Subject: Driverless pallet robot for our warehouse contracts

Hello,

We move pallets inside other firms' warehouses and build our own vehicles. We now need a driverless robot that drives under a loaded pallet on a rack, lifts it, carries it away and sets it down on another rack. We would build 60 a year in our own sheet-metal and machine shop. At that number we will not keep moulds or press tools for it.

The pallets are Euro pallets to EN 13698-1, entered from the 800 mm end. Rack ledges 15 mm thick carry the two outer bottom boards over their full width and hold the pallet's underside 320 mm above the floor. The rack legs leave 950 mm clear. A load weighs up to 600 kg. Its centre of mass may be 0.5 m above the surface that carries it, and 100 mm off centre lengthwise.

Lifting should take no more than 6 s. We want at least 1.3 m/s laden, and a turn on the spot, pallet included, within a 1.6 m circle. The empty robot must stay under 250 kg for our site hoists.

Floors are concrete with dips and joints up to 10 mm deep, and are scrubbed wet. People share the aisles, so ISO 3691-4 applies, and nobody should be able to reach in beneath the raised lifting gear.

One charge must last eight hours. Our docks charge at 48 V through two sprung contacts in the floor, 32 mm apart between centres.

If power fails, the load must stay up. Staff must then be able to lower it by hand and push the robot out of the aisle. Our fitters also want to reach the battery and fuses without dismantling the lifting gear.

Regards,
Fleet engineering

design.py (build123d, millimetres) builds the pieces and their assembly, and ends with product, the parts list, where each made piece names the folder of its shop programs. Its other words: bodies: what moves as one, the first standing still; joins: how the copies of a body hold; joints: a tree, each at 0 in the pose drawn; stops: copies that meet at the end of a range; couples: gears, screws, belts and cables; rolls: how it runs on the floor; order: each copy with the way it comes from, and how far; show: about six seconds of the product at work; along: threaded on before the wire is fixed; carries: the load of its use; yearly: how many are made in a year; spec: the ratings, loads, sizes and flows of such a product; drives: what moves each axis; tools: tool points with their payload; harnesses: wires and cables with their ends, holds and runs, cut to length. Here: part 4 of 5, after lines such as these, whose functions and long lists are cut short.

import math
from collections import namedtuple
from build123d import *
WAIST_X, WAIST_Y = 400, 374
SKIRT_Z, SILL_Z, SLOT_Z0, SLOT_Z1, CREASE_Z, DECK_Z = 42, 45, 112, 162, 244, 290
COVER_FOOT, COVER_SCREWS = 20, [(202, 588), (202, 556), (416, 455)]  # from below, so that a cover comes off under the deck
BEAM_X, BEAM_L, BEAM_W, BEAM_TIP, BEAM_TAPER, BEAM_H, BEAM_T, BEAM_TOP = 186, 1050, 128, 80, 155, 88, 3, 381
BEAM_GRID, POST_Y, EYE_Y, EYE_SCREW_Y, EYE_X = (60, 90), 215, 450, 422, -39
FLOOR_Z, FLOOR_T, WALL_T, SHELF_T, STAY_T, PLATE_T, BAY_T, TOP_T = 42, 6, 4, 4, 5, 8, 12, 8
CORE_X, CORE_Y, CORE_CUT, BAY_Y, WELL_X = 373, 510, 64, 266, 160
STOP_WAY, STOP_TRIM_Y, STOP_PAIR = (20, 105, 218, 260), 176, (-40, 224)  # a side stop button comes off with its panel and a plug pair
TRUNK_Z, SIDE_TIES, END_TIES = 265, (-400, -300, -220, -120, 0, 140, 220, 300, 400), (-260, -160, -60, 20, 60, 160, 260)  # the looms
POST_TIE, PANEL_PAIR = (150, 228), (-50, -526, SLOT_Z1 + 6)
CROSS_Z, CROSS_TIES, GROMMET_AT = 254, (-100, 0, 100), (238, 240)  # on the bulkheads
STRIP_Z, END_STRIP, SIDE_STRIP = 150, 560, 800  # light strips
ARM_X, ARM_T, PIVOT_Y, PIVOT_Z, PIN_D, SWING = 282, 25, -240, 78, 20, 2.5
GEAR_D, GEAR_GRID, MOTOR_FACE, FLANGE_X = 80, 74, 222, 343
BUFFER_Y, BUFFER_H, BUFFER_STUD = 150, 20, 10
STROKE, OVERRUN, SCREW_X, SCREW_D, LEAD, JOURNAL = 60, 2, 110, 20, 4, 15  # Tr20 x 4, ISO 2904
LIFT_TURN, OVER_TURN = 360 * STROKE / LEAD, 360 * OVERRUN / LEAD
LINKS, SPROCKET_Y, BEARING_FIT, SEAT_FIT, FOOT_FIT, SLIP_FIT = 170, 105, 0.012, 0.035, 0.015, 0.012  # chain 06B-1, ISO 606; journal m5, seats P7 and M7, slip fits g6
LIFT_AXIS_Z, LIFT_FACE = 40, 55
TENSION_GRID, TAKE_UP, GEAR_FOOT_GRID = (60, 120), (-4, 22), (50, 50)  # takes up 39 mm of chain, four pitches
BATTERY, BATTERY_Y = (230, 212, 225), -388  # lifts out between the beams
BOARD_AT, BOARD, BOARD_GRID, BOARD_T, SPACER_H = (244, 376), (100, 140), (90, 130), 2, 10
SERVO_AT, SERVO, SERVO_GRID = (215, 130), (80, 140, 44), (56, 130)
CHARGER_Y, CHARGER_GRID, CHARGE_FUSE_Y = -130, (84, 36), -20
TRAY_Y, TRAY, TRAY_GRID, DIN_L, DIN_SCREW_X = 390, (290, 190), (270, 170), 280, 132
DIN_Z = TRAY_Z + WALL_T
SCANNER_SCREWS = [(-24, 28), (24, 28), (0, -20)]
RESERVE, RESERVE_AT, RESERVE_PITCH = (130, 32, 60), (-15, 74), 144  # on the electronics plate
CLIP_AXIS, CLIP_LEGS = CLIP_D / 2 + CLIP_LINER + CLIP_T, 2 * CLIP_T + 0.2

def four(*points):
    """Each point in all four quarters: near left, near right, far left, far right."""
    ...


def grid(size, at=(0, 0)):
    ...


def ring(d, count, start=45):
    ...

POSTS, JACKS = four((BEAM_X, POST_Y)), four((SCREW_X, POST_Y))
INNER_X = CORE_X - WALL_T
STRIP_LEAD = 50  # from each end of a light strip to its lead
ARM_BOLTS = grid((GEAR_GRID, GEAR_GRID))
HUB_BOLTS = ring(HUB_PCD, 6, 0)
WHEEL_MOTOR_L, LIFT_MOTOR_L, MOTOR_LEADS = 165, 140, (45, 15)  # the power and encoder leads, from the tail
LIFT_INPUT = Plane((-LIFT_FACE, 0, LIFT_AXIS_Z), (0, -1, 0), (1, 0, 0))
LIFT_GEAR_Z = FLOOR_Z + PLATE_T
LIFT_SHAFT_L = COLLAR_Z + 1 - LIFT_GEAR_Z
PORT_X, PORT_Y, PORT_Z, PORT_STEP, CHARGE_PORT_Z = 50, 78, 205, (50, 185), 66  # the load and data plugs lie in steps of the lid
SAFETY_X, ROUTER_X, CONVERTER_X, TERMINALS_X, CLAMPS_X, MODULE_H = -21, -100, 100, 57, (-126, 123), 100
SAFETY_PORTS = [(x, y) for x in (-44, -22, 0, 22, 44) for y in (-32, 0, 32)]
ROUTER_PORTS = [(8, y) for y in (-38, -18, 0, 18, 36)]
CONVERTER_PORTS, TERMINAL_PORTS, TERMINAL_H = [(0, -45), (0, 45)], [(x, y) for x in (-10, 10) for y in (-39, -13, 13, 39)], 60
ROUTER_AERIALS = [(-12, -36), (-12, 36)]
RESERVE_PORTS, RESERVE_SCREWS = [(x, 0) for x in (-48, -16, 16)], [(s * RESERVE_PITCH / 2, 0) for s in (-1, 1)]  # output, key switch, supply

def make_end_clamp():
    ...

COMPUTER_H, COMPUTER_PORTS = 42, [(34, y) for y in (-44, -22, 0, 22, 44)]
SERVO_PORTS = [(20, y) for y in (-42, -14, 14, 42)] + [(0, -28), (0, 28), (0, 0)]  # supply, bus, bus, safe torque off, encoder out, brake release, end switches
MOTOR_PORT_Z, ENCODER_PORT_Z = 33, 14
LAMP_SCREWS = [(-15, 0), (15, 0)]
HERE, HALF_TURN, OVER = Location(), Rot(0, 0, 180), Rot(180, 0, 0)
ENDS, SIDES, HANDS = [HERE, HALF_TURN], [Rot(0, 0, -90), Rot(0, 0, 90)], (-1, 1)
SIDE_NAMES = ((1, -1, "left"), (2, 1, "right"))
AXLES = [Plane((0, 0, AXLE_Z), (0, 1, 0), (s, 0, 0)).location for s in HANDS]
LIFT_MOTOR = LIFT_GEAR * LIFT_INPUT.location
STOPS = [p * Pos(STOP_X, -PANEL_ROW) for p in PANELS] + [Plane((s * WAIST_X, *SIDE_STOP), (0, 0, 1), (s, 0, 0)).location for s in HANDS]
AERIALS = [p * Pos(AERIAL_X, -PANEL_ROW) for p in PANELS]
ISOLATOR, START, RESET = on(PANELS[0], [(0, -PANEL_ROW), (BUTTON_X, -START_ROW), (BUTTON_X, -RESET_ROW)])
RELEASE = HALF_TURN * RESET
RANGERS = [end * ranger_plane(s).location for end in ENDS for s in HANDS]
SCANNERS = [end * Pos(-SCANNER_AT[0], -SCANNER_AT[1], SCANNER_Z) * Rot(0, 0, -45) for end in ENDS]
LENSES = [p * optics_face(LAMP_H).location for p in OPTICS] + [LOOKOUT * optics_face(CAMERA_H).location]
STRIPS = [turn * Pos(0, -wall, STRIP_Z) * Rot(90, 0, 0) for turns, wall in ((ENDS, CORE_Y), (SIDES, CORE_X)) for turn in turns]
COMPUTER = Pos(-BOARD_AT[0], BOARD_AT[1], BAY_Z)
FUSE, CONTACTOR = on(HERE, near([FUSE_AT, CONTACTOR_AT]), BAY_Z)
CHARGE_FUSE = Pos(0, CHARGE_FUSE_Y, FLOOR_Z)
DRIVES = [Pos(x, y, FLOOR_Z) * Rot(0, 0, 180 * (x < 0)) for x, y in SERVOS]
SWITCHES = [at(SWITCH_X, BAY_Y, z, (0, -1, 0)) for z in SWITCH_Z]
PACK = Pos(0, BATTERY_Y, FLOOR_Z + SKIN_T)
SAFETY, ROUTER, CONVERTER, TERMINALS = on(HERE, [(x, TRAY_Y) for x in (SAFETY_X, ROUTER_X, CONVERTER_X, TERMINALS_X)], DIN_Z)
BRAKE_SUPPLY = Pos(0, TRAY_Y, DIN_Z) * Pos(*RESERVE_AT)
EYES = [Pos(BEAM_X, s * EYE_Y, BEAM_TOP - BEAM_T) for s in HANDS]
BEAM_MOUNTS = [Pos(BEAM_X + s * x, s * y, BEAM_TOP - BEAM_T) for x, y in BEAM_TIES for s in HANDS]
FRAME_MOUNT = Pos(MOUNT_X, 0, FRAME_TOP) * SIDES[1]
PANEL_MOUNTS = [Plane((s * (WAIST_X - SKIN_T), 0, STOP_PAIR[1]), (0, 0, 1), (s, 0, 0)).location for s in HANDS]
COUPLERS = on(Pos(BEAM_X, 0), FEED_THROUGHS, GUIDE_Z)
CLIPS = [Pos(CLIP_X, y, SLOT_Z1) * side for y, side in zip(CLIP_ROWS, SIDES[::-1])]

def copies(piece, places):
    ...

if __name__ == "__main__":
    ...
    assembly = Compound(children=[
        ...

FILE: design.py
        *copies(make_end_clamp(), [Pos(x, TRAY_Y, DIN_Z) for x in CLAMPS_X]),  # End clamp
    ])


# ---------------------------------------------------------------- Wiring
# Rails: 48 V from the battery through the 60 A main fuse and the isolator to the power board, 51 A with every load at its rating. Its drive bus lies behind the
#   contactor and a 100 ohm precharge, and feeds the wheel drives (18 A each, 25 A fuses) and the lift drive (10 A, 15 A fuse). A wheel drive draws 30 A at most,
#   for seconds, which gives peak torque to 0.6 of full speed. 24 V 10 A from the converter (5 A at 48 V, 7.5 A fuse) goes to the terminal block, whose 4 A ways feed
#   the computer, the router, the brake supply and through it the safety controller, and two bus cables that carry 24 V and CAN.
#   CAN is terminated in the battery and in the right wheel drive. The floor contacts charge the battery through a 30 A fuse; its BMS keeps them dead off the dock.
# Motors, brakes, encoders: each on its own servo drive, by its motor lead and encoder lead.
# Four stop buttons and two scanners (two channels each) and the reset button: inputs of the safety controller, by the left and right looms and the panel leads.
#   It also feeds and reads both wheel encoders, looped through the drives, and picks each scanner's field by two complementary pairs: ahead, astern, turning or
#   docking; a broken core is an invalid pair, and stops the robot. The computer asks it for the docking field over Ethernet, which it gives under 0.3 m/s only.
#   On a stop it watches the drives brake at 1 m/s2 (category 1), then takes the torque off all three, which sets the brakes, and opens the contactor.
# Brake release: the spring-return key on the front panel wakes the brake supply, which has cells of its own, also with the battery flat or isolated, and asks the
#   safety controller. Only its safe outputs reach the three drives' release inputs: from standstill, with the torque off, while the key is held, all four stop
#   buttons are out and both wheels stay under 0.3 m/s.
# Lift switches: the lift drive's own limit inputs.
# Light strips, spot lamps, range sensors, pallet sensors, start button: the IO board at their end; the beam's go to the far one.
# Scanner data and computer: Ethernet to the router; cameras: USB to the computer; antennas: coax. There is no fan.
def way(place, x=0, y=0, z=1):
    return [round(v, 5) for v in (place * Pos(x, y, z)).position - place.position]


def spot(place, *point):
    return [round(v, 2) for v in (place * Pos(*point)).position]


def plug(copy, by, place, point, out=(0, 0, 1), row=(0, 1, 0), **more):
    """An end on a bought unit, in the unit's own coordinates."""
    return {"on": copy, "by": by, "at": spot(place, *point), "out": way(place, *out), "row": way(place, *row), **more}


def header(board, ref, **more):
    return {"board": board, "ref": ref, **more}


def safety_port(k, pins=None):
    return plug("Safety controller-1", f"pluggable 3.81 {pins}" if pins else "RJ45", SAFETY, (*SAFETY_PORTS[k], MODULE_H), keyed="coding pins")


def terminal_port(k):
    return plug("Terminal block-1", "pluggable 5.08 4", TERMINALS, (*TERMINAL_PORTS[k], TERMINAL_H), keyed="coding pins")


def converter_port(k):
    return plug("DC converter-1", "pluggable 5.08 2", CONVERTER, (*CONVERTER_PORTS[k], MODULE_H), keyed="coding pins")


def router_port(k, by="RJ45"):
    return plug("Wireless router-1", by, ROUTER, (*ROUTER_PORTS[k], MODULE_H), keyed="any port of its kind serves")


def computer_port(k, by):
    return plug("Computer-1", by, COMPUTER, (*COMPUTER_PORTS[k], COMPUTER_H), row=(1, 0, 0), keyed="any port of its kind serves")


def servo_port(n, k):
    return plug(f"Servo drive-{n}", ("XT60", "Micro-Fit 2x2", "Micro-Fit 2x2", "pluggable 3.81 4", "Micro-Fit 2x3", "pluggable 3.81 2", "JST XH 6")[k], DRIVES[n - 1], (*SERVO_PORTS[k], SERVO[2]), keyed="either bus socket serves" if k in (1, 2) else "labelled")


def reserve_port(k):
    return plug("Brake supply-1", "pluggable 3.81 2", BRAKE_SUPPLY, (*RESERVE_PORTS[k], RESERVE[2]), keyed="coding pins")


def panel_pair(mates, s, **more):
    """The control panel's buttons come off with it at this plug pair."""
    return plug("Sensor shelf-1", "Micro-Fit 2x4", HERE, PANEL_PAIR, (s, 0, 0), mates=mates, **more)


def side_pair(k, mates, s):
    _, hand, side = SIDE_NAMES[k - 1]
    return plug(f"Side panel {side}-1", "Micro-Fit 2x2", HERE, (hand * (WAIST_X - 9), *STOP_PAIR), (0, s, 0), (0, 0, 1), mates=mates, after=f"@{side} panel")


def side_loop(s, end):
    """Out under a trimmed edge and along the wall's outside, then a loop on which the side panel comes 250 mm away before it is unplugged."""
    return ["s220", 104, [s * (CORE_X - 2), STOP_TRIM_Y + 6, 243], [s * (CORE_X + 8), STOP_TRIM_Y - 12, 252], "o140", 141, "o0", 320, [s * 382, -150, 265], [s * 388, -150, 222], end]


def outer_ties(k):
    return {f"o{y}": {"tie": f"Side wall-{k}", "at": [HANDS[k - 1] * (CORE_X + 2.5), y, TRUNK_Z], "along": [0, 1, 0]} for y in (140, 0)}


def scanner_port(n, k):
    return plug(f"Safety scanner body-{n}", ("M12 8", "M12 4")[k], SCANNERS[n - 1], (20 * k - 10, 58, -22), (0, 1, 0), (1, 0, 0))


def contacts(copy, place, point, out, row=(1, 0, 0)):
    return plug(copy, "ferrule", place, point, out, row, pitch=4)


def aerial_ends(n):
    return {"radio": plug("Wireless router-1", "SMA", ROUTER, (*ROUTER_AERIALS[n - 1], MODULE_H + 5), keyed="either port serves"), "antenna": plug(f"Antenna-{n}", "SMA", AERIALS[n - 1], (0, 0, -14), BACK)}


def side_ties(k, ys, r):
    return {f"s{y}": {"tie": f"Side wall-{k}", "at": [HANDS[k - 1] * (INNER_X - r), y, TRUNK_Z], "along": [0, 1, 0]} for y in ys}


def cross_ties(wall, y, z, xs):
    return {f"{'e' if 'End' in wall else 'b'}{x}": {"tie": wall, "at": [x, y, z], "along": [1, 0, 0]} for x in xs}


def fork(point, along):
    return {"at": list(point), "along": list(along)}


def cable(kind, d, a, b, nets, amps, pins=range(1, 9), far_pins=range(1, 9)):
    colours = ("brown", "blue", "black", "white", "grey", "pink", "green", "yellow")
    return {"kind": kind, "d": d, "from": a, "to": b, "cores": [[net, str(pins[k]), str(far_pins[k]), colours[k], amps if k < 2 else min(amps, 0.2)] for k, net in enumerate(nets)]}


def ready_made(kind, d, a, b):
    return {"kind": kind, "d": d, "from": a, "to": b}


def bus(a, b, **more):
    return cable("4x0.5 twisted pair cable", 5.6, a, b, ("VIN", "GND", "CANH", "CANL"), 2.5, **more)


def two_channels(name, a, b):
    return cable("4x0.25 cable", 4.6, a, b, [f"{name}_{core}" for core in ("A", "A_RETURN", "B", "B_RETURN")], 0.05)


ENCODER = ("SUPPLY", "0V", "SIN+", "SIN-", "COS+", "COS-", "DATA+", "DATA-")


def speed_cable(n):
    return cable("6x0.14 screened cable", 5, "speed", "speed in", [f"E{n}_{net}" for net in ENCODER[:6]], 0.02)


def safe_outputs(n, a, torque, release):
    """From the safety controller to a drive: safe torque off, and brake release."""
    return [two_channels(f"STO{n}", a, torque), cable("2x0.25 cable", 3.8, a, release, (f"RELEASE{n}", f"RELEASE{n}_0V"), 0.5, (5, 6))]


def scanner_cable(name, a, b):
    return cable("8x0.25 cable", 6, a, b, [f"{name}_{core}" for core in ("24V", "0V", "OSSD1", "OSSD2", "FIELD_A", "FIELD_NOT_A", "FIELD_B", "FIELD_NOT_B")], 0.2)


def sensor_cable(a, b, n, pins=None):
    return cable("3x0.14 flex cable", 3.2, a, b, ("+24V", "GND", f"IN{n}"), 0.03, pins or (n, (5, 6, 7, 13)[n - 1], 12 - n), (1, 3, 4))  # IEC 60947-5-2


def supply(net, a, b, size, amps, plus=(2, 2)):
    return [[net, f"{a}.{plus[0]}", f"{b}.{plus[1]}", f"{size} red", amps], ["GND", f"{a}.{3 - plus[0]}", f"{b}.{3 - plus[1]}", f"{size} black", amps]]


def harness(name, ends, runs, after="Cover screw-12", **more):
    """Laid before the end and side panels go on."""
    return {"name": name, "after": after, "ends": ends, "runs": runs, **more}


def heavy_link(name, net, a, b, *via, **more):
    return harness(name, {"a": a, "b": b}, [["a", *via, "b"]], "Board screw-12", wires=[[net, "a.1", "b.1", "16 mm2 flex red", MAIN_AMPS]], **more)


def clip(k):
    return {"clip": {"by": f"Cable clip liner-{k}", "at": spot(CLIPS[k - 1], 0, 0, CLIP_AXIS), "along": [1, 0, 0]}}


def motor_leads(name, n, motor, place, outlets, out, lengths, amps, after):
    ports = [plug(f"Servo drive-{n}", by, DRIVES[n - 1], (-SERVO[0] / 2, 0, z), (-1, 0, 0)) for by, z in (("Mega-Fit 2x3", MOTOR_PORT_Z), ("Micro-Fit 2x4", ENCODER_PORT_Z))]
    ends = [{"motor": plug(motor, "lead", place, outlet, out), "drive": port} for outlet, port in zip(outlets, ports)]
    cores = [("U", "AWG14 silicone red", amps), ("V", "AWG14 silicone yellow", amps), ("W", "AWG14 silicone blue", amps), ("BRAKE", "AWG16 flex brown", 0.5), ("BRAKE_0V", "AWG16 flex black", 0.5)]
    return [harness(f"{name} motor lead", ends[0], [{"via": ["motor", lengths[0], "drive"], "cover": "braid"}], after,
                    wires=[[f"M{n}_{net}", f"motor.{k}", f"drive.{k}", size, load] for k, (net, size, load) in enumerate(cores, 1)]),
            harness(f"{name} encoder lead", ends[1], [["motor", lengths[1], "drive"]], after,
                    cables=[cable("8x0.14 screened robot cable", 5.4, "motor", "drive", [f"E{n}_{net}" for net in ENCODER], 0.1)])]


def end_wiring(k):
    """What both ends have: the IO board's leads to two light strips and two range sensors."""
    end, board = ENDS[k - 1], f"IO board-{k}"
    ends = {"lights": header(board, "J3", fitted_in_place=True), "inputs": header(board, "J4", fitted_in_place=True),
            "end strip": plug(f"End light strip-{k}", "JST PH 4", STRIPS[k - 1], (STRIP_LEAD - END_STRIP / 2, 3, 0), BACK, (1, 0, 0)),
            "side strip": plug(f"Side light strip-{k}", "JST PH 4", STRIPS[k + 1], (SIDE_STRIP / 2 - STRIP_LEAD, 3, 0), BACK, (1, 0, 0)),
            **{f"range {n}": plug(f"Range sensor-{2 * k - 2 + n}", "M8 4", RANGERS[2 * k - 3 + n], (0, 0, -18), BACK) for n in (1, 2)}}
    holds = {"window": fork(spot(end, -245, -485, 225), way(end, 0.8, -0.6, 0)),
             **{f"post {n}": {"tie": f"End wall-{k}", "at": spot(end, s * POST_TIE[0], -CORE_Y - 5.6, POST_TIE[1]), "along": [1, 0, 0]} for n, s in enumerate(HANDS, 1)},
             "middle": {"tie": f"End wall-{k}", "at": spot(end, 20, -CORE_Y - 5.4, TRUNK_Z), "along": [1, 0, 0]}}
    runs = [["lights", 108, spot(end, -222, -455, 195), spot(end, -228, -480, 165), "end strip"], ["lights", 205, spot(end, -245, -405, 205), spot(end, -325, -365, 165), "side strip"],
            ["inputs", 85, "window"], ["window", 103, "post 1"], ["post 1", 178, "middle", 140, "post 2", 205, spot(end, 225, -535, 205), "range 2"], ["window", 160, spot(end, -275, -535, 215), "range 1"]]  # with slack to take a cover off
    strips = [cable("4x0.2 flex cable", 3.6, "lights", name, ("+24V", "RED", "GREEN", "BLUE"), 0.4, (first + 4, first, first + 1, first + 2)) for name, first in (("end strip", 1), ("side strip", 7))]
    return ends, holds, runs, [*strips, sensor_cable("inputs", "range 1", 1), sensor_cable("inputs", "range 2", 2)]


BACK, STUD_UP = (0, 0, -1), (0, 0, 1)
WHEEL_AMPS, LIFT_AMPS, AUX_AMPS, SB50_AMPS = 18, 10, 5, 75  # the plug with contacts for 16 mm2
MAIN_AMPS = 2 * WHEEL_AMPS + LIFT_AMPS + AUX_AMPS
POWER_BOARD, FRONT_TIE_Y = "Power board-1", CORE_Y - WALL_T - 9
rear_ends, rear_holds, rear_runs, rear_cables = end_wiring(1)
front_ends, front_holds, front_runs, front_cables = end_wiring(2)

harnesses = [
    *[lead for n, name in ((1, "Left"), (2, "Right")) for lead in motor_leads(
        name, n, f"Wheel motor-{n}", AXLES[n - 1], [(-48, 0, MOTOR_FACE - WHEEL_MOTOR_L + z) for z in MOTOR_LEADS], (-1, 0, 0), (130, 155), 19, "Unit screw-8")],
    *motor_leads("Lift", 3, "Lift motor-1", LIFT_MOTOR, [(-46, y, z - LIFT_MOTOR_L + 8) for z, y in zip(MOTOR_LEADS, (-9, 9))], (0, 0, 1), (312, 350), 10, "Tension plate screw-4"),
    harness("Charging lead", {"pack": plug("Battery-1", "SB50", PACK, (0, BATTERY[1] / 2 + 1, CHARGE_PORT_Z), (0, 1, 0), (1, 0, 0), after="Battery-1"),
                              "fuse": plug("Charge fuse-1", "ring M6", CHARGE_FUSE, (21, 0, 18), (0, -1, 0), STUD_UP), "minus": plug("Charging contact-2", "ring M6", HERE, (16, CHARGER_Y, FLOOR_Z + 18), (0, -1, 0), STUD_UP)},
            [["pack", 35, "y", 195, [12, -130, 98], "fuse"], ["y", 95, "minus"]], holds={"y": fork((0, -215, 108), (0, 1, -0.2))},
            wires=[["CHARGE", "pack.1", "fuse.1", "6 mm2 flex red", 25], ["GND", "pack.2", "minus.1", "6 mm2 flex black", 25]]),
    harness("Charging link", {"plus": plug("Charging contact-1", "ring M6", HERE, (-16, CHARGER_Y, FLOOR_Z + 18), (0, 1, 0), STUD_UP), "fuse": plug("Charge fuse-1", "ring M6", CHARGE_FUSE, (-21, 0, 18), (0, -1, 0), STUD_UP)},
            [["plus", 95, "fuse"]], wires=[["DOCK", "plus.1", "fuse.1", "6 mm2 flex red", 25]]),
    harness("Battery lead", {"pack": plug("Battery-1", "SB50", PACK, (PORT_X, -PORT_Y, PORT_Z), (1, 0, 0), amps=SB50_AMPS, after="Battery-1"), "fuse": plug("Main fuse-1", "ring M6", FUSE, (21, 0, 18), (1, 0, 0), STUD_UP),
                             "minus": header(POWER_BOARD, "J3", by="ring M5", out=[0.8, -0.6, 0])},
            [["pack", 165, "y", 120, [298, -478, 184], "fuse"], ["y", 115, [284, -458, 184], "minus"]], holds={"y": fork((232, -461, 204), (1, 0, 0))},
            wires=[["PACK", "pack.1", "fuse.1", "16 mm2 flex red", MAIN_AMPS], ["GND", "pack.2", "minus.1", "16 mm2 flex black", MAIN_AMPS]]),
    heavy_link("Isolator feed", "FUSED", plug("Main fuse-1", "ring M6", FUSE, (-21, 0, 18), (-1, 0, 0), STUD_UP), plug("Isolator body-1", "ring M6", ISOLATOR, (0, 13, -28), (1, 0, 0), BACK),
               125, [178, -508, 186], [155, -529, 178], "clip", 175, [60, -536, 170], [38, -545, 190], [58, -545, 222], holds=clip(1)),
    heavy_link("Isolator return", "BAT", header(POWER_BOARD, "J1", by="ring M5", out=[-0.6, -0.8, 0]), plug("Isolator body-1", "ring M6", ISOLATOR, (0, -13, -28), (1, 0, 0), BACK),
               172, [186, -480, 183], [178, -518, 196], [156, -543, 181], "clip", 175, [60, -556, 170], [45, -580, 180], [80, -585, 195], holds=clip(2)),  # with slack to open the panel
    *[heavy_link(name, net, header(POWER_BOARD, ref, by="ring M5", out=[1, 0, 0]), plug("Contactor-1", "ring M6", CONTACTOR, (0, y, 52), (-1, 0, 0), STUD_UP), 115)
      for name, net, ref, y in (("Contactor feed", "BAT", "J2", -14), ("Contactor return", "BUS", "J4", 14))],
    harness("Contactor coil lead", {"board": header(POWER_BOARD, "J10"), "coil": plug("Contactor-1", "lead", CONTACTOR, (-15, 20, 36), (-0.6, 0.8, 0), (0.8, 0.6, 0))}, [["board", 80, [290, -358, 196], "coil"]],
            wires=[[net, f"board.{k}", f"coil.{k}", f"AWG22 {colour}", 0.15] for k, (net, colour) in enumerate((("COIL", "red"), ("GND", "black"), ("MIRROR1", "white"), ("MIRROR2", "white")), 1)]),
    harness("Left drive supply", {"board": header(POWER_BOARD, "J5", keyed="labelled"), "drive": servo_port(1, 0)},
            [{"via": ["board", 160, "b100", 101, "b0", 101, "b-100", 410, [-195, -295, 248], [-GROMMET_AT[0], -BAY_Y, GROMMET_AT[1]], [-240, -200, 205], [-222, -110, 165], "drive"], "cover": "braid"}],
            holds=cross_ties("Rear bulkhead-1", -BAY_Y - WALL_T - 4.5, CROSS_Z, CROSS_TIES), wires=supply("DRIVE1", "board", "drive", "AWG12 silicone", WHEEL_AMPS)),

    harness("Left loom", {
        **rear_ends, **aerial_ends(1), "stop 1 in": safety_port(2, 4), "reset in": safety_port(1, 2), "stop 3 in": safety_port(5, 4), "scanner in": safety_port(4, 8), "torque out": safety_port(0, 6),
        "speed in": safety_port(7, 6), "speed": servo_port(1, 4), "release": servo_port(1, 5),
        "switch": router_port(3), "tap": terminal_port(3), "usb 1": computer_port(3, "USB-A"), "usb 2": computer_port(4, "USB-A"),
        "stop 3": side_pair(1, "Side panel lead 1.plug", -1), "bus in": servo_port(1, 1), "bus out": servo_port(1, 2), "torque": servo_port(1, 3), "node": header("IO board-1", "J1", keyed="either bus socket serves"),
        "scanner": scanner_port(1, 0), "scan data": scanner_port(1, 1), "panel": panel_pair("Control panel lead.plug", -1, after="@control panel"),
        **{f"camera {n}": plug(f"Depth camera-{n}", "USB-C", LENSES[n - 1], (0, 0, 0), BACK, (1, 0, 0)) for n in (1, 2)}},
        [*[[port, length, "well"] for port, length in (("stop 1 in", 85), ("reset in", 105), ("stop 3 in", 96), ("scanner in", 112), ("torque out", 130), ("speed in", 122), ("switch", 78), ("radio", 130))],
         ["tap", 225, [25, 465, 225], "e-60", 102, "e-160"],
         {"via": ["well", 110, "e-160", 101, "e-260", 160, "s400", 101, "s300", 81, "s220", 81, "s140", 141, "s0", 121, "s-120", 101, "s-220", 81, "s-300", 101, "s-400", 165, "window"], "cover": "braid"},
         ["usb 1", 90, "usb"], ["usb 2", 95, "usb", 150, "s300"], side_loop(-1, "stop 3"), ["s0", 295, [-320, -95, 240], "bus in"], ["bus out", 270, [-285, -150, 225], "s-220"], ["s-120", 275, [-320, -195, 235], "torque"],
         ["s0", 300, [-300, -70, 245], [-225, -100, 170], "speed"], ["s-120", 285, [-305, -165, 245], [-225, -160, 170], "release"],
         ["s-220", 255, [-335, -290, 255], [-260, -305, 240], "node"], ["s-300", 140, "scan", 80, "scanner"], ["scan", 90, "scan data"],
         *rear_runs, ["window", 100, [-240, -530, 216], "camera 1"], ["post 1", 170, [-95, -535, 215], [-100, -545, 185], "antenna"], ["post 1", 118, "panel"], ["post 2", 145, "camera 2"]],
        holds={**rear_holds, **cross_ties("End wall-2", CORE_Y - WALL_T - 3, TRUNK_Z, [-60]), **cross_ties("End wall-2", FRONT_TIE_Y, TRUNK_Z, (-160, -260)), **side_ties(1, SIDE_TIES, 9.5), **outer_ties(1), "well": fork((-80, 445, 240), (-0.5, 0.75, 0.4)),
               "usb": fork((-275, 402, 255), (-1, -0.2, 0.1)), "scan": fork((-305, -410, 238), (-0.4, 0.7, 0.6))},
        cables=[*rear_cables, speed_cable(1), two_channels("STOP1", "stop 1 in", "panel"), two_channels("STOP3", "stop 3 in", "stop 3"), *safe_outputs(1, "torque out", "torque", "release"),
                cable("2x0.25 cable", 3.8, "reset in", "panel", ("RESET", "RESET_RETURN"), 0.05, far_pins=(5, 6)), cable("2x0.14 flex cable", 3, "inputs", "panel", ("+24V", "IN3"), 0.01, (3, 9), (7, 8)),
                scanner_cable("SCANNER1", "scanner in", "scanner"), ready_made("Cat6", 5, "switch", "scan data"), ready_made("coax", 2.8, "radio", "antenna"), bus("tap", "bus in"), bus("bus out", "node"),
                *[ready_made("USB cable", 4.5, f"usb {n}", f"camera {n}") for n in (1, 2)]]),
    harness("Control panel lead", {"plug": panel_pair("Left loom.panel", 1, after="@control panel"), "stop": contacts("Emergency stop contacts-1", STOPS[0], (0, 0, -42), BACK),
                                   "reset": contacts("Reset button contacts-1", RESET, (-10, 0, -34), (-1, 0, 0), (0, 1, 0)), "start": plug("Start button-1", "JST XH 2", START, (0, 0, -30), BACK)},
            [["plug", 130, [0, -522, 215], "y", 75, "stop"], ["y", 120, [85, -560, 185], "reset"], ["y", 110, "start"]], "Isolator nut-4", holds={"y": fork((50, -522, 225), (1, 0, -0.3))},
            cables=[two_channels("STOP1", "plug", "stop"), cable("2x0.25 cable", 3.8, "plug", "reset", ("RESET", "RESET_RETURN"), 0.05, (5, 6)), cable("2x0.14 flex cable", 3, "plug", "start", ("+24V", "IN3"), 0.01, (7, 8))]),
    harness("Battery data lead", {"node": header("IO board-1", "J2", keyed="either bus socket serves"), "pack": plug("Battery-1", "M12 5", PACK, (-PORT_X, PORT_Y, PORT_Z), (-1, 0, 0), after="Battery-1")},
            [["node", 230, [-220, -330, 235], "pack"]], cables=[bus("node", "pack", far_pins=(2, 3, 4, 5))]),
    *[harness(f"Side panel lead {k}", {"stop": contacts(f"Emergency stop contacts-{k + 2}", STOPS[k + 1], (0, s * 15, -38), (0, s, 0)), "plug": side_pair(k, loom, 1)},
              [["stop", 78, "mount", 32, "plug"]], f"Tie mount-{k + 5}", holds={"mount": {"tie": f"Tie mount-{k + 5}", "at": spot(PANEL_MOUNTS[k - 1], 0, 0, -7), "along": [0, 1, 0]}},
              cables=[two_channels(f"STOP{k + 2}", "plug", "stop")]) for k, s, loom in ((1, -1, "Left loom.stop 3"), (2, 1, "Right loom.stop"))],

    harness("Right loom", {
        "stop in": safety_port(14, 4), "scanner in": safety_port(13, 8), "torque 2 out": safety_port(11, 6), "torque 3 out": safety_port(9, 6), "relays": safety_port(12, 5), "switch": router_port(4), "converter": converter_port(1),
        "speed in": safety_port(10, 6), "speed": servo_port(2, 4), "release 2": servo_port(2, 5), "release 3": servo_port(3, 5), "limits": servo_port(3, 6),
        **{f"switch {n}": plug(f"Inductive sensor-{n}", "M8 4", SWITCHES[n - 1], (0, 0, -24), BACK, keyed="labelled") for n in (1, 2)},
        "scanner": scanner_port(2, 0), "scan data": scanner_port(2, 1), "node": header("IO board-2", "J2", keyed="either bus socket serves"), "beam in": header("IO board-2", "J5"),
        "stop": side_pair(2, "Side panel lead 2.plug", -1), "supply 3": servo_port(3, 0), "bus out": servo_port(3, 1), "bus 3": servo_port(3, 2), "torque 3": servo_port(3, 3),
        "supply 2": servo_port(2, 0), "bus 2": servo_port(2, 2), "torque 2": servo_port(2, 3), "fuse 2": header(POWER_BOARD, "J6", keyed="labelled"), "fuse 3": header(POWER_BOARD, "J7", keyed="labelled"),
        "fuse 4": header(POWER_BOARD, "J8"), "coils": header(POWER_BOARD, "J9"),
        **{f"beam {n}": plug(f"Feed-through-{n}", "M8 4", COUPLERS[n - 1], (0, 0, -18), BACK, after="Top frame screw-8", keyed="labelled") for n in (1, 2)}},
        [*[[port, length, "well"] for port, length in (("stop in", 98), ("scanner in", 114), ("torque 2 out", 110), ("speed in", 126), ("torque 3 out", 145), ("relays", 140))],
         ["switch", 185, [-55, 445, 208], [10, 440, 222], "well"], ["converter", 155, [105, 470, 230], "e160"], ["e260", 145, "switches", 104, "switch 1"], ["switches", 104, "switch 2"],
         {"via": ["well", 122, "e160", 101, "e260", 160, "s400", 101, "s300", 81, "s220", 81, "s140", 141, "s0", 121, "s-120", 101, "s-220", 130, [345, -275, 256], "panel"], "cover": "braid"},
         ["e160", 110, "scan", 110, "scanner"], ["scan", 100, "scan data"], ["beam in", 200, [320, 390, 250], "s300"], ["node", 205, [300, 305, 240], [345, 285, 256], "s220"], side_loop(1, "stop"),
         {"via": ["s220", 225, [325, 145, 248], "drive 3"], "cover": "braid"}, ["drive 3", 75, "bus 3"], ["drive 3", 75, "torque 3"], ["drive 3", 80, "release 3"], ["drive 3", 88, "limits"], ["s0", 230, [320, 85, 240], "feed 3", 70, "supply 3"], ["feed 3", 76, "bus out"],
         ["s140", 180, "top", 70, "beams", 185, [215, -20, 180], [170, -42, 180], "beam 1"], ["beams", 110, [226, 28, 195], "beam 2"],
         ["s0", 230, [320, -85, 240], "drive 2", 76, "bus 2"], ["drive 2", 73, "torque 2"], ["s-220", 260, [320, -160, 240], "supply 2"],
         ["drive 2", 80, "release 2"], ["s-120", 285, [305, -175, 250], [225, -160, 170], "speed"],
         ["panel", 95, "fuse 2"], ["panel", 85, "fuse 3"], ["panel", 75, "fuse 4"], ["panel", 85, "coils"]],
        holds={**cross_ties("End wall-2", FRONT_TIE_Y, TRUNK_Z, (160, 260)), **side_ties(2, SIDE_TIES[2:], 9), **outer_ties(2), "well": fork((60, 450, 240), (0.7, 0.6, 0.3)), "scan": fork((245, 452, 245), (-0.75, 0.45, 0.45)),
               "drive 3": fork((240, 152, 165), (0.2, 0, 1)), "feed 3": fork((240, 100, 165), (0.2, 0, 1)), "drive 2": fork((240, -100, 165), (0.2, 0, 1)), "beams": fork((238, 0, 230), (0.3, 0, 1)),
               "switches": fork((172, 410, 219), (0.4, 0.9, 0)), "top": {"tie": "Tie mount-5", "at": spot(FRAME_MOUNT, 0, 0, -7.8), "along": [1, 0, 0], "after": "Top frame screw-8"}, "panel": fork((292, -303, 242), (0.85, 0.35, 0.35))},
        wires=[*supply("DRIVE2", "fuse 2", "supply 2", "AWG12 silicone", WHEEL_AMPS), *supply("DRIVE3", "fuse 3", "supply 3", "AWG14 flex", LIFT_AMPS), *supply("AUX", "fuse 4", "converter", "AWG16 flex", AUX_AMPS, (2, 1))],
        cables=[speed_cable(2), two_channels("STOP4", "stop in", "stop"), *safe_outputs(2, "torque 2 out", "torque 2", "release 2"), *safe_outputs(3, "torque 3 out", "torque 3", "release 3"), scanner_cable("SCANNER2", "scanner in", "scanner"),
                ready_made("Cat6", 5, "switch", "scan data"), cable("5x0.25 cable", 5, "relays", "coils", ("COIL", "RELAY", "CONTROL", "MIRROR1", "MIRROR2"), 0.15), bus("node", "bus 3"), bus("bus out", "bus 2"),
                sensor_cable("beam in", "beam 1", 5, (2, 3, 5)), sensor_cable("beam in", "beam 2", 6, (1, 6, 4)),
                *[cable("3x0.14 flex cable", 3.2, "limits", f"switch {n}", [f"LIMIT{n}{net}" for net in ("_24V", "_0V", "")], 0.03, range(3 * n - 2, 7), (1, 3, 4)) for n in (1, 2)]]),

    harness("Front loom", {**front_ends, **{f"lamp {n}": plug(f"Blue spot lamp-{n}", "M8 4", LENSES[n + 1], (0, 0, 0), BACK) for n in (1, 2)}},
            [*front_runs, ["lights", 85, "window", 92, [240, 530, 215], "lamp 1"], ["post 2", 135, "lamp 2"]], holds=front_holds,
            cables=[*front_cables, *[cable("2x0.25 flex cable", 3.6, "lights", f"lamp {n}", ("+24V", "SPOT"), 0.2, (6 * n, 6 * n - 2), (1, 3)) for n in (1, 2)]]),
    harness("Front panel lead", {"in": safety_port(8, 6), "supply": reserve_port(1), "stop": contacts("Emergency stop contacts-2", STOPS[1], (-10, 0, -34), (-1, 0, 0), (0, 1, 0)),
                                 "release": contacts("Release switch contacts-1", RELEASE, (-10, 0, -34), (-1, 0, 0), (0, 1, 0))},
            [["in", 175, [-5, 470, 230], "e60"], ["supply", 195, [-15, 485, 215], "e60"], ["e60", 205, [105, 503, 240], [85, 528, 218], "y", 85, "stop"], ["y", 140, [-70, 560, 190], "release"]],
            holds={**cross_ties("End wall-2", CORE_Y - WALL_T - 4.5, TRUNK_Z, [60]), "y": fork((-5, 535, 218), (-1, 0.1, 0))},
            cables=[two_channels("STOP2", "in", "stop"), cable("2x0.25 flex cable", 3.6, "in", "release", ("KEY", "KEY_RETURN"), 0.05, (5, 6)),
                    cable("2x0.25 flex cable", 3.6, "supply", "release", ("WAKE", "WAKE_RETURN"), 0.05, far_pins=(3, 4))]),
    harness("Front camera lead", {"usb": computer_port(2, "USB-A"), "camera": plug("Depth camera-3", "USB-C", LENSES[4], (0, 0, 0), BACK, (1, 0, 0))},
            [["usb", 235, [-185, 400, 255], [-190, 470, 240], "post", 195, [-70, 503, 205], [-15, 520, 198], "camera"]],
            holds={"post": {"tie": "End wall-2", "at": [-POST_TIE[0], CORE_Y - WALL_T - 2.5, POST_TIE[1]], "along": [1, 0, 0]}}, cables=[ready_made("USB cable", 4.5, "usb", "camera")]),
    harness("Safety patch lead", {"switch": router_port(1), "unit": safety_port(6)}, [["switch", 125, [-56, 362, 222], "unit"]], cables=[ready_made("Cat6", 5, "switch", "unit")]),
    harness("Brake supply lead", {"tap": terminal_port(2), "unit": reserve_port(2)}, [["tap", 150, [45, 440, 168], [15, 462, 160], "unit"]], wires=supply("+24V_BRAKES", "tap", "unit", "0.75 mm2 flex", 2.7, (1, 1))),
    harness("Front antenna lead", aerial_ends(2), [["radio", 305, [-80, 470, 208], [50, 508, 205], "antenna"]], cables=[ready_made("coax", 2.8, "radio", "antenna")]),
    harness("Converter lead", {"out": converter_port(0), "tap": terminal_port(4)}, [["out", 125, [78, 354, 195], "tap"]], wires=supply("+24V_MAIN", "out", "tap", "1.5 mm2 flex", 10, (1, 1))),
    harness("Safety supply", {"tap": reserve_port(0), "unit": safety_port(3, 2)}, [["tap", 230, [-55, 455, 195], [-32, 400, 225], "unit"]], wires=supply("+24V_SAFETY", "tap", "unit", "0.75 mm2 flex", 2.5, (1, 1))),
    harness("Router supply", {"tap": terminal_port(6), "unit": router_port(0, "pluggable 3.81 2")}, [["tap", 270, [40, 365, 205], [-50, 335, 208], "unit"]], wires=supply("+24V_ROUTER", "tap", "unit", "0.75 mm2 flex", 0.3, (1, 1))),
    harness("Computer lead", {"tap": terminal_port(0), "unit": computer_port(0, "pluggable 3.81 4")}, [["tap", 195, [52, 310, 215], "b0", 101, "b-100", 155, "unit"]],
            holds=cross_ties("Front bulkhead-1", BAY_Y + WALL_T + 3, CROSS_Z, (0, -100)), cables=[bus("tap", "unit")]),
    harness("Computer patch lead", {"switch": router_port(2), "unit": computer_port(1, "RJ45")}, [["switch", 195, [-160, 370, 250], "unit"]], cables=[ready_made("Cat6", 5, "switch", "unit")]),
    harness("Front bus lead", {"tap": terminal_port(5), "node": header("IO board-2", "J1", keyed="either bus socket serves")}, [["tap", 255, [95, 378, 205], [170, 335, 212], "node"]], cables=[bus("tap", "node")]),
    # Each rolls in a loop between the posts, long enough for the beam to lie on its back beside the guard while it is plugged in
    *[harness(f"Pallet sensor lead {n}", {"eye": plug(f"Pallet sensor-{n}", "lead", EYES[n - 1], (EYE_X, -s * 12, -11), (0, -s, 0), (1, 0, 0)),
                                          "deck": plug(f"Feed-through-{n}", "M8 4", COUPLERS[n - 1], (0, 0, 6), row=(1, 0, 0), exit=[-s * 0.3, -s, 0], keyed="labelled")},
              [["eye", (131, 160)[n - 1], "mount 1", 198, [BEAM_X + s * 37, s * POST_Y, 352], "mount 2", 330, [BEAM_X + s * 22, -s * 50, 358], [BEAM_X + s * 8, -s * 55, 305], "deck"]], "Tie mount-4",
              holds={f"mount {k}": {"tie": f"Tie mount-{m}", "at": spot(BEAM_MOUNTS[m - 1], 0, 0, -6.2), "along": way(BEAM_MOUNTS[m - 1], 0, 1, 0)} for k, m in ((1, n), (2, n + 2))},
              cables=[sensor_cable("eye", "deck", n + 4, (1, 2, 3))]) for n, s in enumerate(HANDS, 1)],
]

# ---------------------------------------------------------------- Product
def each(name, *numbers):
    """each("Pin", 3) is Pin-1 to Pin-3, each("Pin", 4, 6) is Pin-4 to Pin-6."""
    return [f"{name}-{k}" for k in range(numbers[0] if len(numbers) > 1 else 1, numbers[-1] + 1)]


def share(name, k, count):
    """The k-th set of count copies."""
    return each(name, (k - 1) * count + 1, k * count)


def nth(k, *names):
    return [f"{name}-{k}" for name in names]


def made(material, finish, *names):
    return {name: {"folder": name.lower().replace(" ", "_"), "material": material, "finish": finish} for name in names}


def stock(size, *names):
    return {name: {"bought": size, "finish": "steel" if "BEARING" in size else ZINC} for name in names}


def unit(sold_as, *parts):
    """A bought unit: each of its parts as name, material, finish, grams and threads."""
    return {name: {"bought": sold_as, "material": material, "finish": finish, "grams": grams, **({"threads": sum(threads, [])} if threads else {})} for name, material, finish, grams, *threads in parts}


def thread(d, z0, z1, points=((0, 0),), male=False, pitch=None, plane=Plane.XY):
    pitch = pitch or {4: 0.7, 5: 0.8, 6: 1, 8: 1.25}[d]
    return [{"male": male, "d": d, "pitch": pitch, "from": list(plane.from_local_coords((x, y, z0))), "to": list(plane.from_local_coords((x, y, z1)))} for x, y in points]


def put(names, source=(0, 0, 1), travel=300):
    return {"put": [names] if isinstance(names, str) else names, "from": list(source), "travel": travel}


def group(name, first, *steps):
    return {"group": name, "steps": [{"put": [first] if isinstance(first, str) else first}, *steps]}


BLUE, WHITE, GREY, ZINC, ALU, BLACK, RED = "#0a3fb4 paint", "#f0efea paint", "dark grey paint", "zinc steel", "aluminium", "black plastic", "#d8281e plastic"
S235, S355, SHEET_ALU, BAR_ALU = "mild steel S235", "structural steel S355", "aluminium 5052-H32", "aluminium 6061-T6"
BELOW = (0, 0, -1)
CORNERS = [(1, "left", 1), (1, "right", 2), (2, "left", 3), (2, "right", 4)]
PANES = ("Corner window", "Lamp window")
QUARTERS = list(enumerate(four((1, 1)), 1))

pieces = {
    **made(S355, GREY, "Floor plate", "Side wall", "Equipment shelf", "Castor plate", "Pivot lug", "Gusset", "Pillar", "Carriage yoke", "Switch flag", "Jack lug"),
    **made(S235, GREY, "Rear bulkhead", "Front bulkhead", "End wall", "Wheel cover", "Apron", "Sensor shelf", "Sill ledge", "Battery tray", "Splash wall", "Carriage tube"),
    **made(S235, ZINC, "Keeper plate", "Panel bracket", "Optics bracket", "Camera bracket"),
    **made(S355, ZINC, "Swing arm", "Pivot boss", "Castor saddle", "Tension plate"),
    **made("steel C45", "bright steel", "Pivot pin", "Lead screw", "Stop collar"),
    **made("steel C45", "chrome", "Lift post"),
    **made("stainless steel 303", "stainless steel", "Deck cap"),
    **made("phosphor bronze", "bronze", "Lead nut"),
    **made(BAR_ALU, "black anodised aluminium", "Spine cap"),
    **made(BAR_ALU, ALU, "Top frame", "Deck bearer", "Wheel hub", "Bearing pedestal", "Guide housing", "Beam plate", "Rocker stop"),
    **made(SHEET_ALU, ALU, "Scanner bracket", "Electronics plate", "Wheel arch", "Beam guard"),
    **made(SHEET_ALU, BLUE, "Deck", "Deck hatch", "Deck guard", "Hatch guard", "Corner cover left", "Corner cover right"),
    **made(S235, BLUE, "Corner skirt left", "Corner skirt right"),
    **made(SHEET_ALU, WHITE, "Control panel", "Front panel", "Side panel left", "Side panel right"),
    **made(S235, WHITE, "End sill", "Side sill", "Lift beam left", "Lift beam right"),
    **made("rubber NBR", "#38383a rubber", "Side pad", "Corner pad", "Middle pad", "End pad"),
    **made("foam", "black foam", "Battery pad"),
    **made("PC", "#15171c plastic", "Corner window left", "Corner window right", "Camera window"),  # tinted, for the infrared cameras
    **{f"Lamp window {hand}": {"folder": f"corner_window_{hand}", "material": "PC", "finish": "clear"} for hand in ("left", "right")},
    **made("FR4", "green", "IO board", "Power board"),
    **unit("twin-wheel swivel castor 100 x 2 x 35 polyurethane, double ball race, holes 105 x 80, 550 kg at 6 km/h",
           ("Castor top", ZINC, ZINC, 950), ("Castor fork", ZINC, ZINC, 980), ("Castor wheel", "polyurethane", "#b8662a plastic", 380)),
    **unit("twin-wheel swivel castor 80 x 2 x 26 polyurethane, double ball race, holes 80 x 60, 300 kg at 6 km/h",
           ("Rear castor top", ZINC, ZINC, 500), ("Rear castor fork", ZINC, ZINC, 700), ("Rear castor wheel", "polyurethane", "#b8662a plastic", 190)),
    **unit("press-on tyre 200 x 50, polyurethane 92 Shore A cast on a steel band, bore 160, 600 kg", ("Wheel tyre", "polyurethane", "#b8662a plastic", 580), ("Tyre band", "steel", "steel", 600)),
    **unit("planetary wheel gearbox 20:1, size 80, 120 N m, tapered roller output bearings, lip seal, 500 kg radial",
           ("Wheel gearbox housing", "steel", "black paint", 2600, thread(8, ARM_X, ARM_X - 14, ARM_BOLTS), thread(5, MOTOR_FACE, MOTOR_FACE + 16, ring(90, 4))),
           ("Wheel gearbox output", "steel", "steel", 1100, thread(8, FLANGE_X, FLANGE_X - 17, HUB_BOLTS)), ("Wheel gearbox input", "steel", "steel", 280)),
    **unit("brushless servo motor 48 V 750 W, 2.4 N m, 3000 rpm, flange 80, with SIL 2 sine-cosine encoder and spring-applied brake 3 N m",
           ("Wheel motor", ALU, "black paint", 2400), ("Wheel motor rotor", "steel", "steel", 1100)),
    **unit("right-angle planetary gearbox 16:1, size 70, 45 N m",
           ("Lift gearbox housing", ALU, "grey paint", 1500, thread(5, 0, 12, grid(GEAR_FOOT_GRID)), thread(5, 0, 14, ring(70, 4), plane=LIFT_INPUT)),
           ("Lift gearbox output", "steel", "steel", 300, thread(6, LIFT_SHAFT_L, LIFT_SHAFT_L - 16)), ("Lift gearbox input", "steel", "steel", 120)),
    **unit("brushless servo motor 48 V 400 W, 1.27 N m, 3000 rpm, flange 60, with absolute encoder and spring-applied brake 1.5 N m",
           ("Lift motor", ALU, "black paint", 1250), ("Lift motor rotor", "steel", "steel", 500)),
    **unit("sprocket 06B-1, 15 teeth, bore 16, keyway 5", ("Sprocket", "steel C45", "steel", 163, thread(5, 17, 8, [(0, 12.5)], plane=Plane.YZ), thread(5, -17, -8, [(0, 12.5)], plane=Plane.XZ))),
    **unit(f"roller chain 06B-1, simplex, {LINKS} pitches, with connecting link", ("Chain", "steel", "grey steel", 660)),
    **unit("taper roller bearing 30202, 15 x 35 x 11.75", ("Taper bearing cup", "bearing steel", "bright steel", 20), ("Taper bearing cone", "bearing steel", "bright steel", 35)),
    **stock("BEARING 6201", "Foot bearing outer ring", "Foot bearing inner ring"),
    **unit("rotary shaft seal 34 x 44 x 7, type A, NBR", ("Shaft seal", "rubber NBR", "black rubber", 7)),
    **unit("slotted spring pin ISO 8752 5 x 28, heavy duty, 17.5 kN", ("Collar pin", "spring steel", "blackened steel", 2.6)),
    **unit("parallel key DIN 6885 A 5 x 5 x 18", ("Parallel key", "steel C45", "steel", 3.3)),
    **unit("flanged composite bush 20 x 23 x 11.5, flange 30", ("Pivot bush", "bronze", "bronze", 13)),
    **unit("wrapped composite bush 30 x 34 x 20", ("Guide bush", "bronze", "bronze", 30)),
    **unit("metal-cased rod wiper 30 x 40 x 5/7", ("Wiper", "rubber NBR", "black rubber", 6)),
    **unit("rubber buffer 25 x 20, one stud M6 x 10", ("Rubber buffer", "rubber", "black rubber", 20, thread(6, 0, -BUFFER_STUD, male=True))),
    **unit("LiFePO4 battery 48 V 40 Ah, 60 A, 120 A for 10 s, with BMS, thermistor, shunt and charge port", ("Battery", "steel", "#2a2d33 paint", 20000)),
    **unit("charging collector, 2 poles, 60 V 30 A", ("Charging block", "PA6", BLACK, 150), ("Charging contact", "copper", "copper", 50)),
    **unit("main fuse MIDI 60 A 58 V in stud holder", ("Main fuse", "PA6", BLACK, 70)),
    **unit("fuse MIDI 30 A 58 V in stud holder", ("Charge fuse", "PA6", BLACK, 70)),
    **unit("DC contactor 100 A 80 V, coil 48 V with suppressor, mirror contact", ("Contactor", "PA6", BLACK, 300)),
    **unit("servo drive 48 V 20 A, 60 A peak, CANopen, safe torque off, encoder loop-through, limit inputs, brake output with release input", ("Servo drive", ALU, "#3c4047 paint", 550)),
    **unit("fanless navigation computer 24 V 25 W with CAN and inertial unit", ("Computer", ALU, "#55595f paint", 900)),
    **unit("two-channel safety controller 24 V 6 W with speed monitor for two sine-cosine encoders, safe outputs 2 A, Ethernet, DIN rail clip", ("Safety controller", "PC", "#f2c500 plastic", 720)),
    **unit("Ethernet switch with Wi-Fi client 24 V 6 W, DIN rail clip", ("Wireless router", ALU, "#30507a paint", 450)),
    **unit("DC/DC converter 48 V to 24 V 240 W, DIN rail clip", ("DC converter", ALU, ALU, 650)),
    **unit("fused distribution terminal block 24 V, 7 ways of 4 A with CAN tap, DIN rail clip", ("Terminal block", "PA6", "grey plastic", 190)),
    **unit("buffer module 24 V 3 A with NiMH cells 0.8 Ah, charger, fuse and wake input", ("Brake supply", "PC", "grey plastic", 380)),
    **unit("safety laser scanner 270 degrees, 24 V 4 W", ("Safety scanner body", ALU, "#f2c500 paint", 520, thread(5, 0, -9, SCANNER_SCREWS)), ("Safety scanner window", "PC", BLACK, 150)),
    **unit("stereo depth camera, USB, 5 V 2 W", ("Depth camera", ALU, "black paint", 70, thread(4, 0, 9, LAMP_SCREWS))),
    **unit("blue LED spot lamp 24 V 5 W", ("Blue spot lamp", ALU, "black paint", 90, thread(4, 0, 9, LAMP_SCREWS))),
    **unit("RGB LED strip 24 V 8 W in channel, 560 long", ("End light strip", "PC", "#c8ffd8 plastic", 60)),
    **unit("RGB LED strip 24 V 11 W in channel, 800 long", ("Side light strip", "PC", "#c8ffd8 plastic", 85)),
    **unit("time-of-flight range sensor 24 V, PNP, face 27 x 27", ("Range sensor", "PC", BLACK, 8, thread(12, 0, -18, male=True, pitch=1))),
    **unit("photoelectric sensor 24 V, PNP, with mounting arm", ("Pallet sensor", ALU, BLACK, 40, thread(4, 0, -6, [(0, s * (EYE_Y - EYE_SCREW_Y)) for s in HANDS]))),
    **unit("inductive proximity sensor M12, 4 mm, 24 V PNP", ("Inductive sensor", "brass", "nickel", 22, thread(12, 19, -21, male=True, pitch=1))),
    **unit("emergency stop button 22 mm, 40 mm low head, twist release, 2 NC", ("Emergency stop body", "PA6", "#e0452a plastic", 14, thread(22, 0, -13, male=True, pitch=1.5)),
           ("Emergency stop head", "PA6", "#f04a2c plastic", 14), ("Emergency stop contacts", "PA6", "grey plastic", 28)),
    **unit("emergency stop backing disc 52 mm", ("Yellow disc", "PC", "#f2c500 plastic", 1)),
    **unit("push button 22 mm, momentary, blue, 1 NO", ("Reset button bezel", "zinc", "chrome", 25, thread(22, 0, -13, male=True, pitch=1.5)),
           ("Reset button cap", "PC", "#1e82d2 plastic", 3), ("Reset button contacts", "PA6", "grey plastic", 20)),
    **unit("panel key switch 22 mm, 2 positions, spring return, 2 NO", ("Release switch lock", "zinc", "chrome", 55, thread(22, 0, -13, male=True, pitch=1.5)),
           ("Release switch contacts", "PA6", "grey plastic", 28)),
    **unit("stainless push button 19 mm, momentary, 1 NO", ("Start button", "stainless steel", "stainless steel", 20, thread(19, 0, -18, male=True, pitch=1))),
    **unit("Wi-Fi puck antenna 76 mm, stud M19", ("Antenna", "ASA", "#2e2e32 plastic", 110, thread(19, 0, -14, male=True, pitch=1))),
    **unit("battery isolator switch 60 V 100 A, plate 66 x 66", ("Isolator body", "PA6", RED, 150), ("Isolator ring", "PA6", "white plastic", 5), ("Isolator knob", "PA6", RED, 25)),
    **unit("fixing nut M22 x 1.5", ("Fixing nut", "PA6", "grey plastic", 3, thread(22, 0, 6, pitch=1.5))),
    **unit("panel nut M19 x 1", ("Panel nut", "brass", "nickel", 3.5, thread(19, 0, 3, pitch=1))),
    **unit("sensor nut M12 x 1", ("Sensor nut", "brass", "nickel", 4.5, thread(12, 0, 4, pitch=1))),
    **unit("hexagon standoff M4 x 25, male and female", ("Panel standoff", "steel", ZINC, 11, thread(4, 0, -6, male=True), thread(4, 25, 17))),
    **unit("hexagon weld nut DIN 929 M8", ("Weld nut", "steel", "steel", 5, thread(8, -0.9, 5.6))),
    **unit("hexagon standoff M4 x 10, male and female", ("Board standoff", "brass", "nickel", 3.5, thread(4, 0, -6, male=True), thread(4, SPACER_H, 2))),
    **unit("rubber grommet, hole 24, bore 19, panel 4", ("Grommet", "rubber", "black rubber", 3)),
    **unit("panel feed-through M8, 4 poles, thread M12 x 1", ("Feed-through", "brass", "nickel", 14, thread(12, 0, -15, male=True, pitch=1))),
    **unit("clip-on edge trim for 4 mm sheet, 110 long", ("Window trim", "rubber EPDM", "black rubber", 8)),
    **unit("clip-on edge trim for 4 mm sheet, 34 long", ("Notch trim", "rubber EPDM", "black rubber", 2.5)),
    **unit("P-clip 7 mm, band 12 wide, rubber-lined steel, M5", ("Cable clip band", "steel", ZINC, 4.7), ("Cable clip liner", "rubber", "black rubber", 0.8)),
    **unit("end clamp 6 wide, DIN rail clip", ("End clamp", "PA6", "grey plastic", 5)),
    **unit("self-adhesive cable tie mount 19 x 19", ("Tie mount", "PA6", BLACK, 1)),
    **unit("snap-in hole plug, hole 16, panel 2", ("Hole plug", "PA6", "#d8d6d2 plastic", 1)),
    **unit("mounting rail EN 60715 35 x 7.5, 280 long", ("DIN rail", "steel", ZINC, 100)),
    **stock("ISO7380 M4x6", "Wheel cover screw", "Skirt screw", "Shelf screw", "Rail screw"),
    **stock("ISO7380 M4x8", "Optics screw", "Strip screw", "Board screw", "Side panel screw", "Arch screw"), **stock("ISO7380 M4x10", "Panel bracket screw", "Cover screw"), **stock("CLINCH M4", "Clinch nut"),
    **stock("ISO7380 M4x16", "Isolator screw"), **stock("ISO10511 M4", "Isolator nut", "Beam nut"), **stock("ISO7040 M10", "Bearing nut"),
    **stock("ISO7380 M5x10", "Deck screw"), **stock("ISO7380 M5x8", "Guard screw", "Cable clip screw"), **stock("ISO7089 M5", "Tension plate washer", "Guide washer"), **stock("ISO4762 M4x8", "Scanner bracket screw", "Brake supply screw"),
    **stock("ISO7380 M8x16", "Panel screw"), **stock("ISO7380 M8x20", "Rocker stop screw"), **stock("ISO7380 M5x25", "Yoke screw"), **stock("ISO7089 M8", "Panel washer"),
    **stock("ISO4762 M4x10", "Unit screw", "Plate screw"), **stock("ISO4762 M5x12", "Scanner screw"),
    **stock("ISO4762 M5x16", "Keeper screw", "Pedestal screw", "Tension plate screw", "Guide screw", "Charging block screw"),
    **stock("ISO4762 M5x20", "Motor screw"), **stock("ISO4017 M6x40", "Jack screw"), **stock("ISO4032 M6", "Jack nut"), **stock("ISO4017 M6x12", "Winding screw"),
    **stock("ISO4017 M8x16", "Rear castor bolt"), **stock("ISO10642 M8x16", "Spine screw"), **stock("ISO4762 M8x25", "Hub screw"), **stock("ISO4762 M8x35", "Gearbox screw"),
    **stock("ISO4762 M10x25", "Post screw"), **stock("ISO4762 M10x55", "Saddle screw"), **stock("ISO4017 M10x20", "Castor bolt"), **stock("ISO4026 M5x6", "Set screw"),
    **stock("ISO10642 M4x12", "Beam screw", "Top frame screw"), **stock("ISO10642 M5x16", "Gearbox foot screw"), **stock("ISO10642 M10x30", "Beam plate screw", "Cap screw"),
}
pieces["Hole plug"]["flexible"] = pieces["Cable clip liner"]["flexible"] = True

BULKHEADS, BAYS = ("Rear bulkhead-1", "Front bulkhead-1"), (*each("Equipment shelf", 2), *each("Castor plate", 2))
CASTOR_NAMES = [("Rear castor", 1), ("Rear castor", 2), ("Castor", 1), ("Castor", 2)]
bodies = {"frame": ["Floor plate-1"],  # with the buttons and the isolator's knob, which move as sold
          "lift": [*each("Carriage yoke", 2), *each("Carriage tube", 2), *each("Lead nut", 4), *each("Yoke screw", 16), *each("Lift post", 4), *each("Post screw", 4), "Switch flag-1", *each("Beam plate", 4),
                   *each("Beam plate screw", 4), "Lift beam left-1", "Lift beam right-1", *each("Beam screw", 20), *each("Beam nut", 2), *each("Pallet sensor", 2), *each("Tie mount", 4)],
          "lift output": ["Lift gearbox output-1", "Sprocket-5", "Set screw-5", "Set screw-10", "Winding screw-1"], "lift rotor": ["Lift motor rotor-1", "Lift gearbox input-1"]}
joints = [{"name": "lift", "type": "slide", "on": "frame", "moves": "lift", "at": [*POSTS[0], DECK_Z], "axis": [0, 0, 1], "range": [-OVERRUN, STROKE + OVERRUN]},
          {"name": "lift output", "type": "hinge", "on": "frame", "moves": "lift output", "at": [0, SPROCKET_Y, LIFT_GEAR_Z + LIFT_AXIS_Z], "axis": [0, 0, 1], "range": [-OVER_TURN, LIFT_TURN + OVER_TURN]},
          {"name": "lift rotor", "type": "hinge", "on": "frame", "moves": "lift rotor", "at": list(LIFT_MOTOR.position), "axis": [1, 0, 0]}]
couples = [*[{"follows": f"screw {k}", "drive": "lift output", "between": [f"Sprocket-{k}", "Sprocket-5"], "belt": "Chain-1", "crossed": True} for k, _ in QUARTERS],  # the chain travels and is not crossed: Sprocket-5 runs on its back
           {"follows": "lift", "drive": "screw 1", "ratio": -LEAD / 360, "between": ["Lead nut-1", "Lead screw-1"]},  # all four nuts lift
           {"follows": "lift rotor", "drive": "lift output", "ratio": 16, "between": ["Lift gearbox input-1", "Lift gearbox output-1"], "unit": True}]
# 1.27 N m x 16 at 0.9; through four Tr20 x 4 screws at 0.36 this lifts 10 kN at 12 mm/s. Lowering, the drive is held to 9 N m
drives = [{"joint": "lift output", "by": ["Lift motor-1", "Lift motor rotor-1"], "rated": 18, "peak": 45, "speed": 1080, "brake": True}]
joins = [[a, b, "weld"] for a in each("Carriage yoke", 2) for b in each("Carriage tube", 2)] + [["Switch flag-1", "Carriage yoke-2", "weld"]]  # carriage and frame have MIG fillets; the weld nuts are projection welded
joins += [[name, "Floor plate-1", "weld"] for name in (*each("Side wall", 2), *each("End wall", 2), *BULKHEADS, *each("Pivot lug", 4), *each("Gusset", 4), "Battery tray-1", "Jack lug-1")]
joins += [[name, BULKHEADS[0], "weld"] for name in each("Pivot lug", 4)]
joins += [[name, "DIN rail-1", "clamp"] for name in (*nth(1, "Safety controller", "Wireless router", "DC converter", "Terminal block"), *each("End clamp", 2))]
joins += [[f"{trim} trim-{k}", walls[sy > 0], "clamp"] for k, (sx, sy) in QUARTERS for trim, walls in (("Window", each("End wall", 2)), ("Notch", BULKHEADS))]
joins += [[trim, wall, "clamp"] for trim, wall in zip(each("Notch trim", 5, 7), ("End wall-1", *each("Side wall", 2)))]
joins += [[name, "Deck hatch-1", "glue"] for name in (*each("End pad", 2), "Middle pad-1")]
joins += [[f"{name} guard-{k}", deck, "weld"] for k in (1, 2) for name, deck in (("Deck", f"Deck-{k}"), ("Hatch", "Deck hatch-1"))]
joins += [[*nth(k, "Side pad", "Deck"), "glue"] for k in (1, 2)] + [[f"Corner pad-{k}", f"Deck-{1 + (sx < 0)}", "glue"] for k, (sx, sy) in QUARTERS]
joins += [[f"{PANES[k - 1]} {hand}-1", f"Corner cover {hand}-{k}", "glue"] for k, hand, _ in CORNERS] + [["Camera window-1", "Front panel-1", "glue"]]
joins += [[name, f"Corner cover {hand}-{k}", "press"] for k, hand, n in CORNERS for name in share("Clinch nut", n, len(COVER_SCREWS))]
joins += [[plug, panel, "snap"] for plug, panel in zip(each("Hole plug", 3), (*each("Side sill", 2), "Control panel-1"))]
joins += [[name, base, "glue"] for name, base in zip(each("Tie mount", 7), nth(1, *["Lift beam right"] * 4, "Top frame", "Side panel left", "Side panel right"))]
joins += [[name, "Deck bearer-1", "glue"] for name in each("Battery pad", 2)]
stops = [{"joint": "lift", "at": -OVERRUN, "between": ["Lead nut-1", "Lead screw-1"]}, {"joint": "lift", "at": STROKE + OVERRUN, "between": ["Lead nut-1", "Stop collar-1"]}]
wheels = []
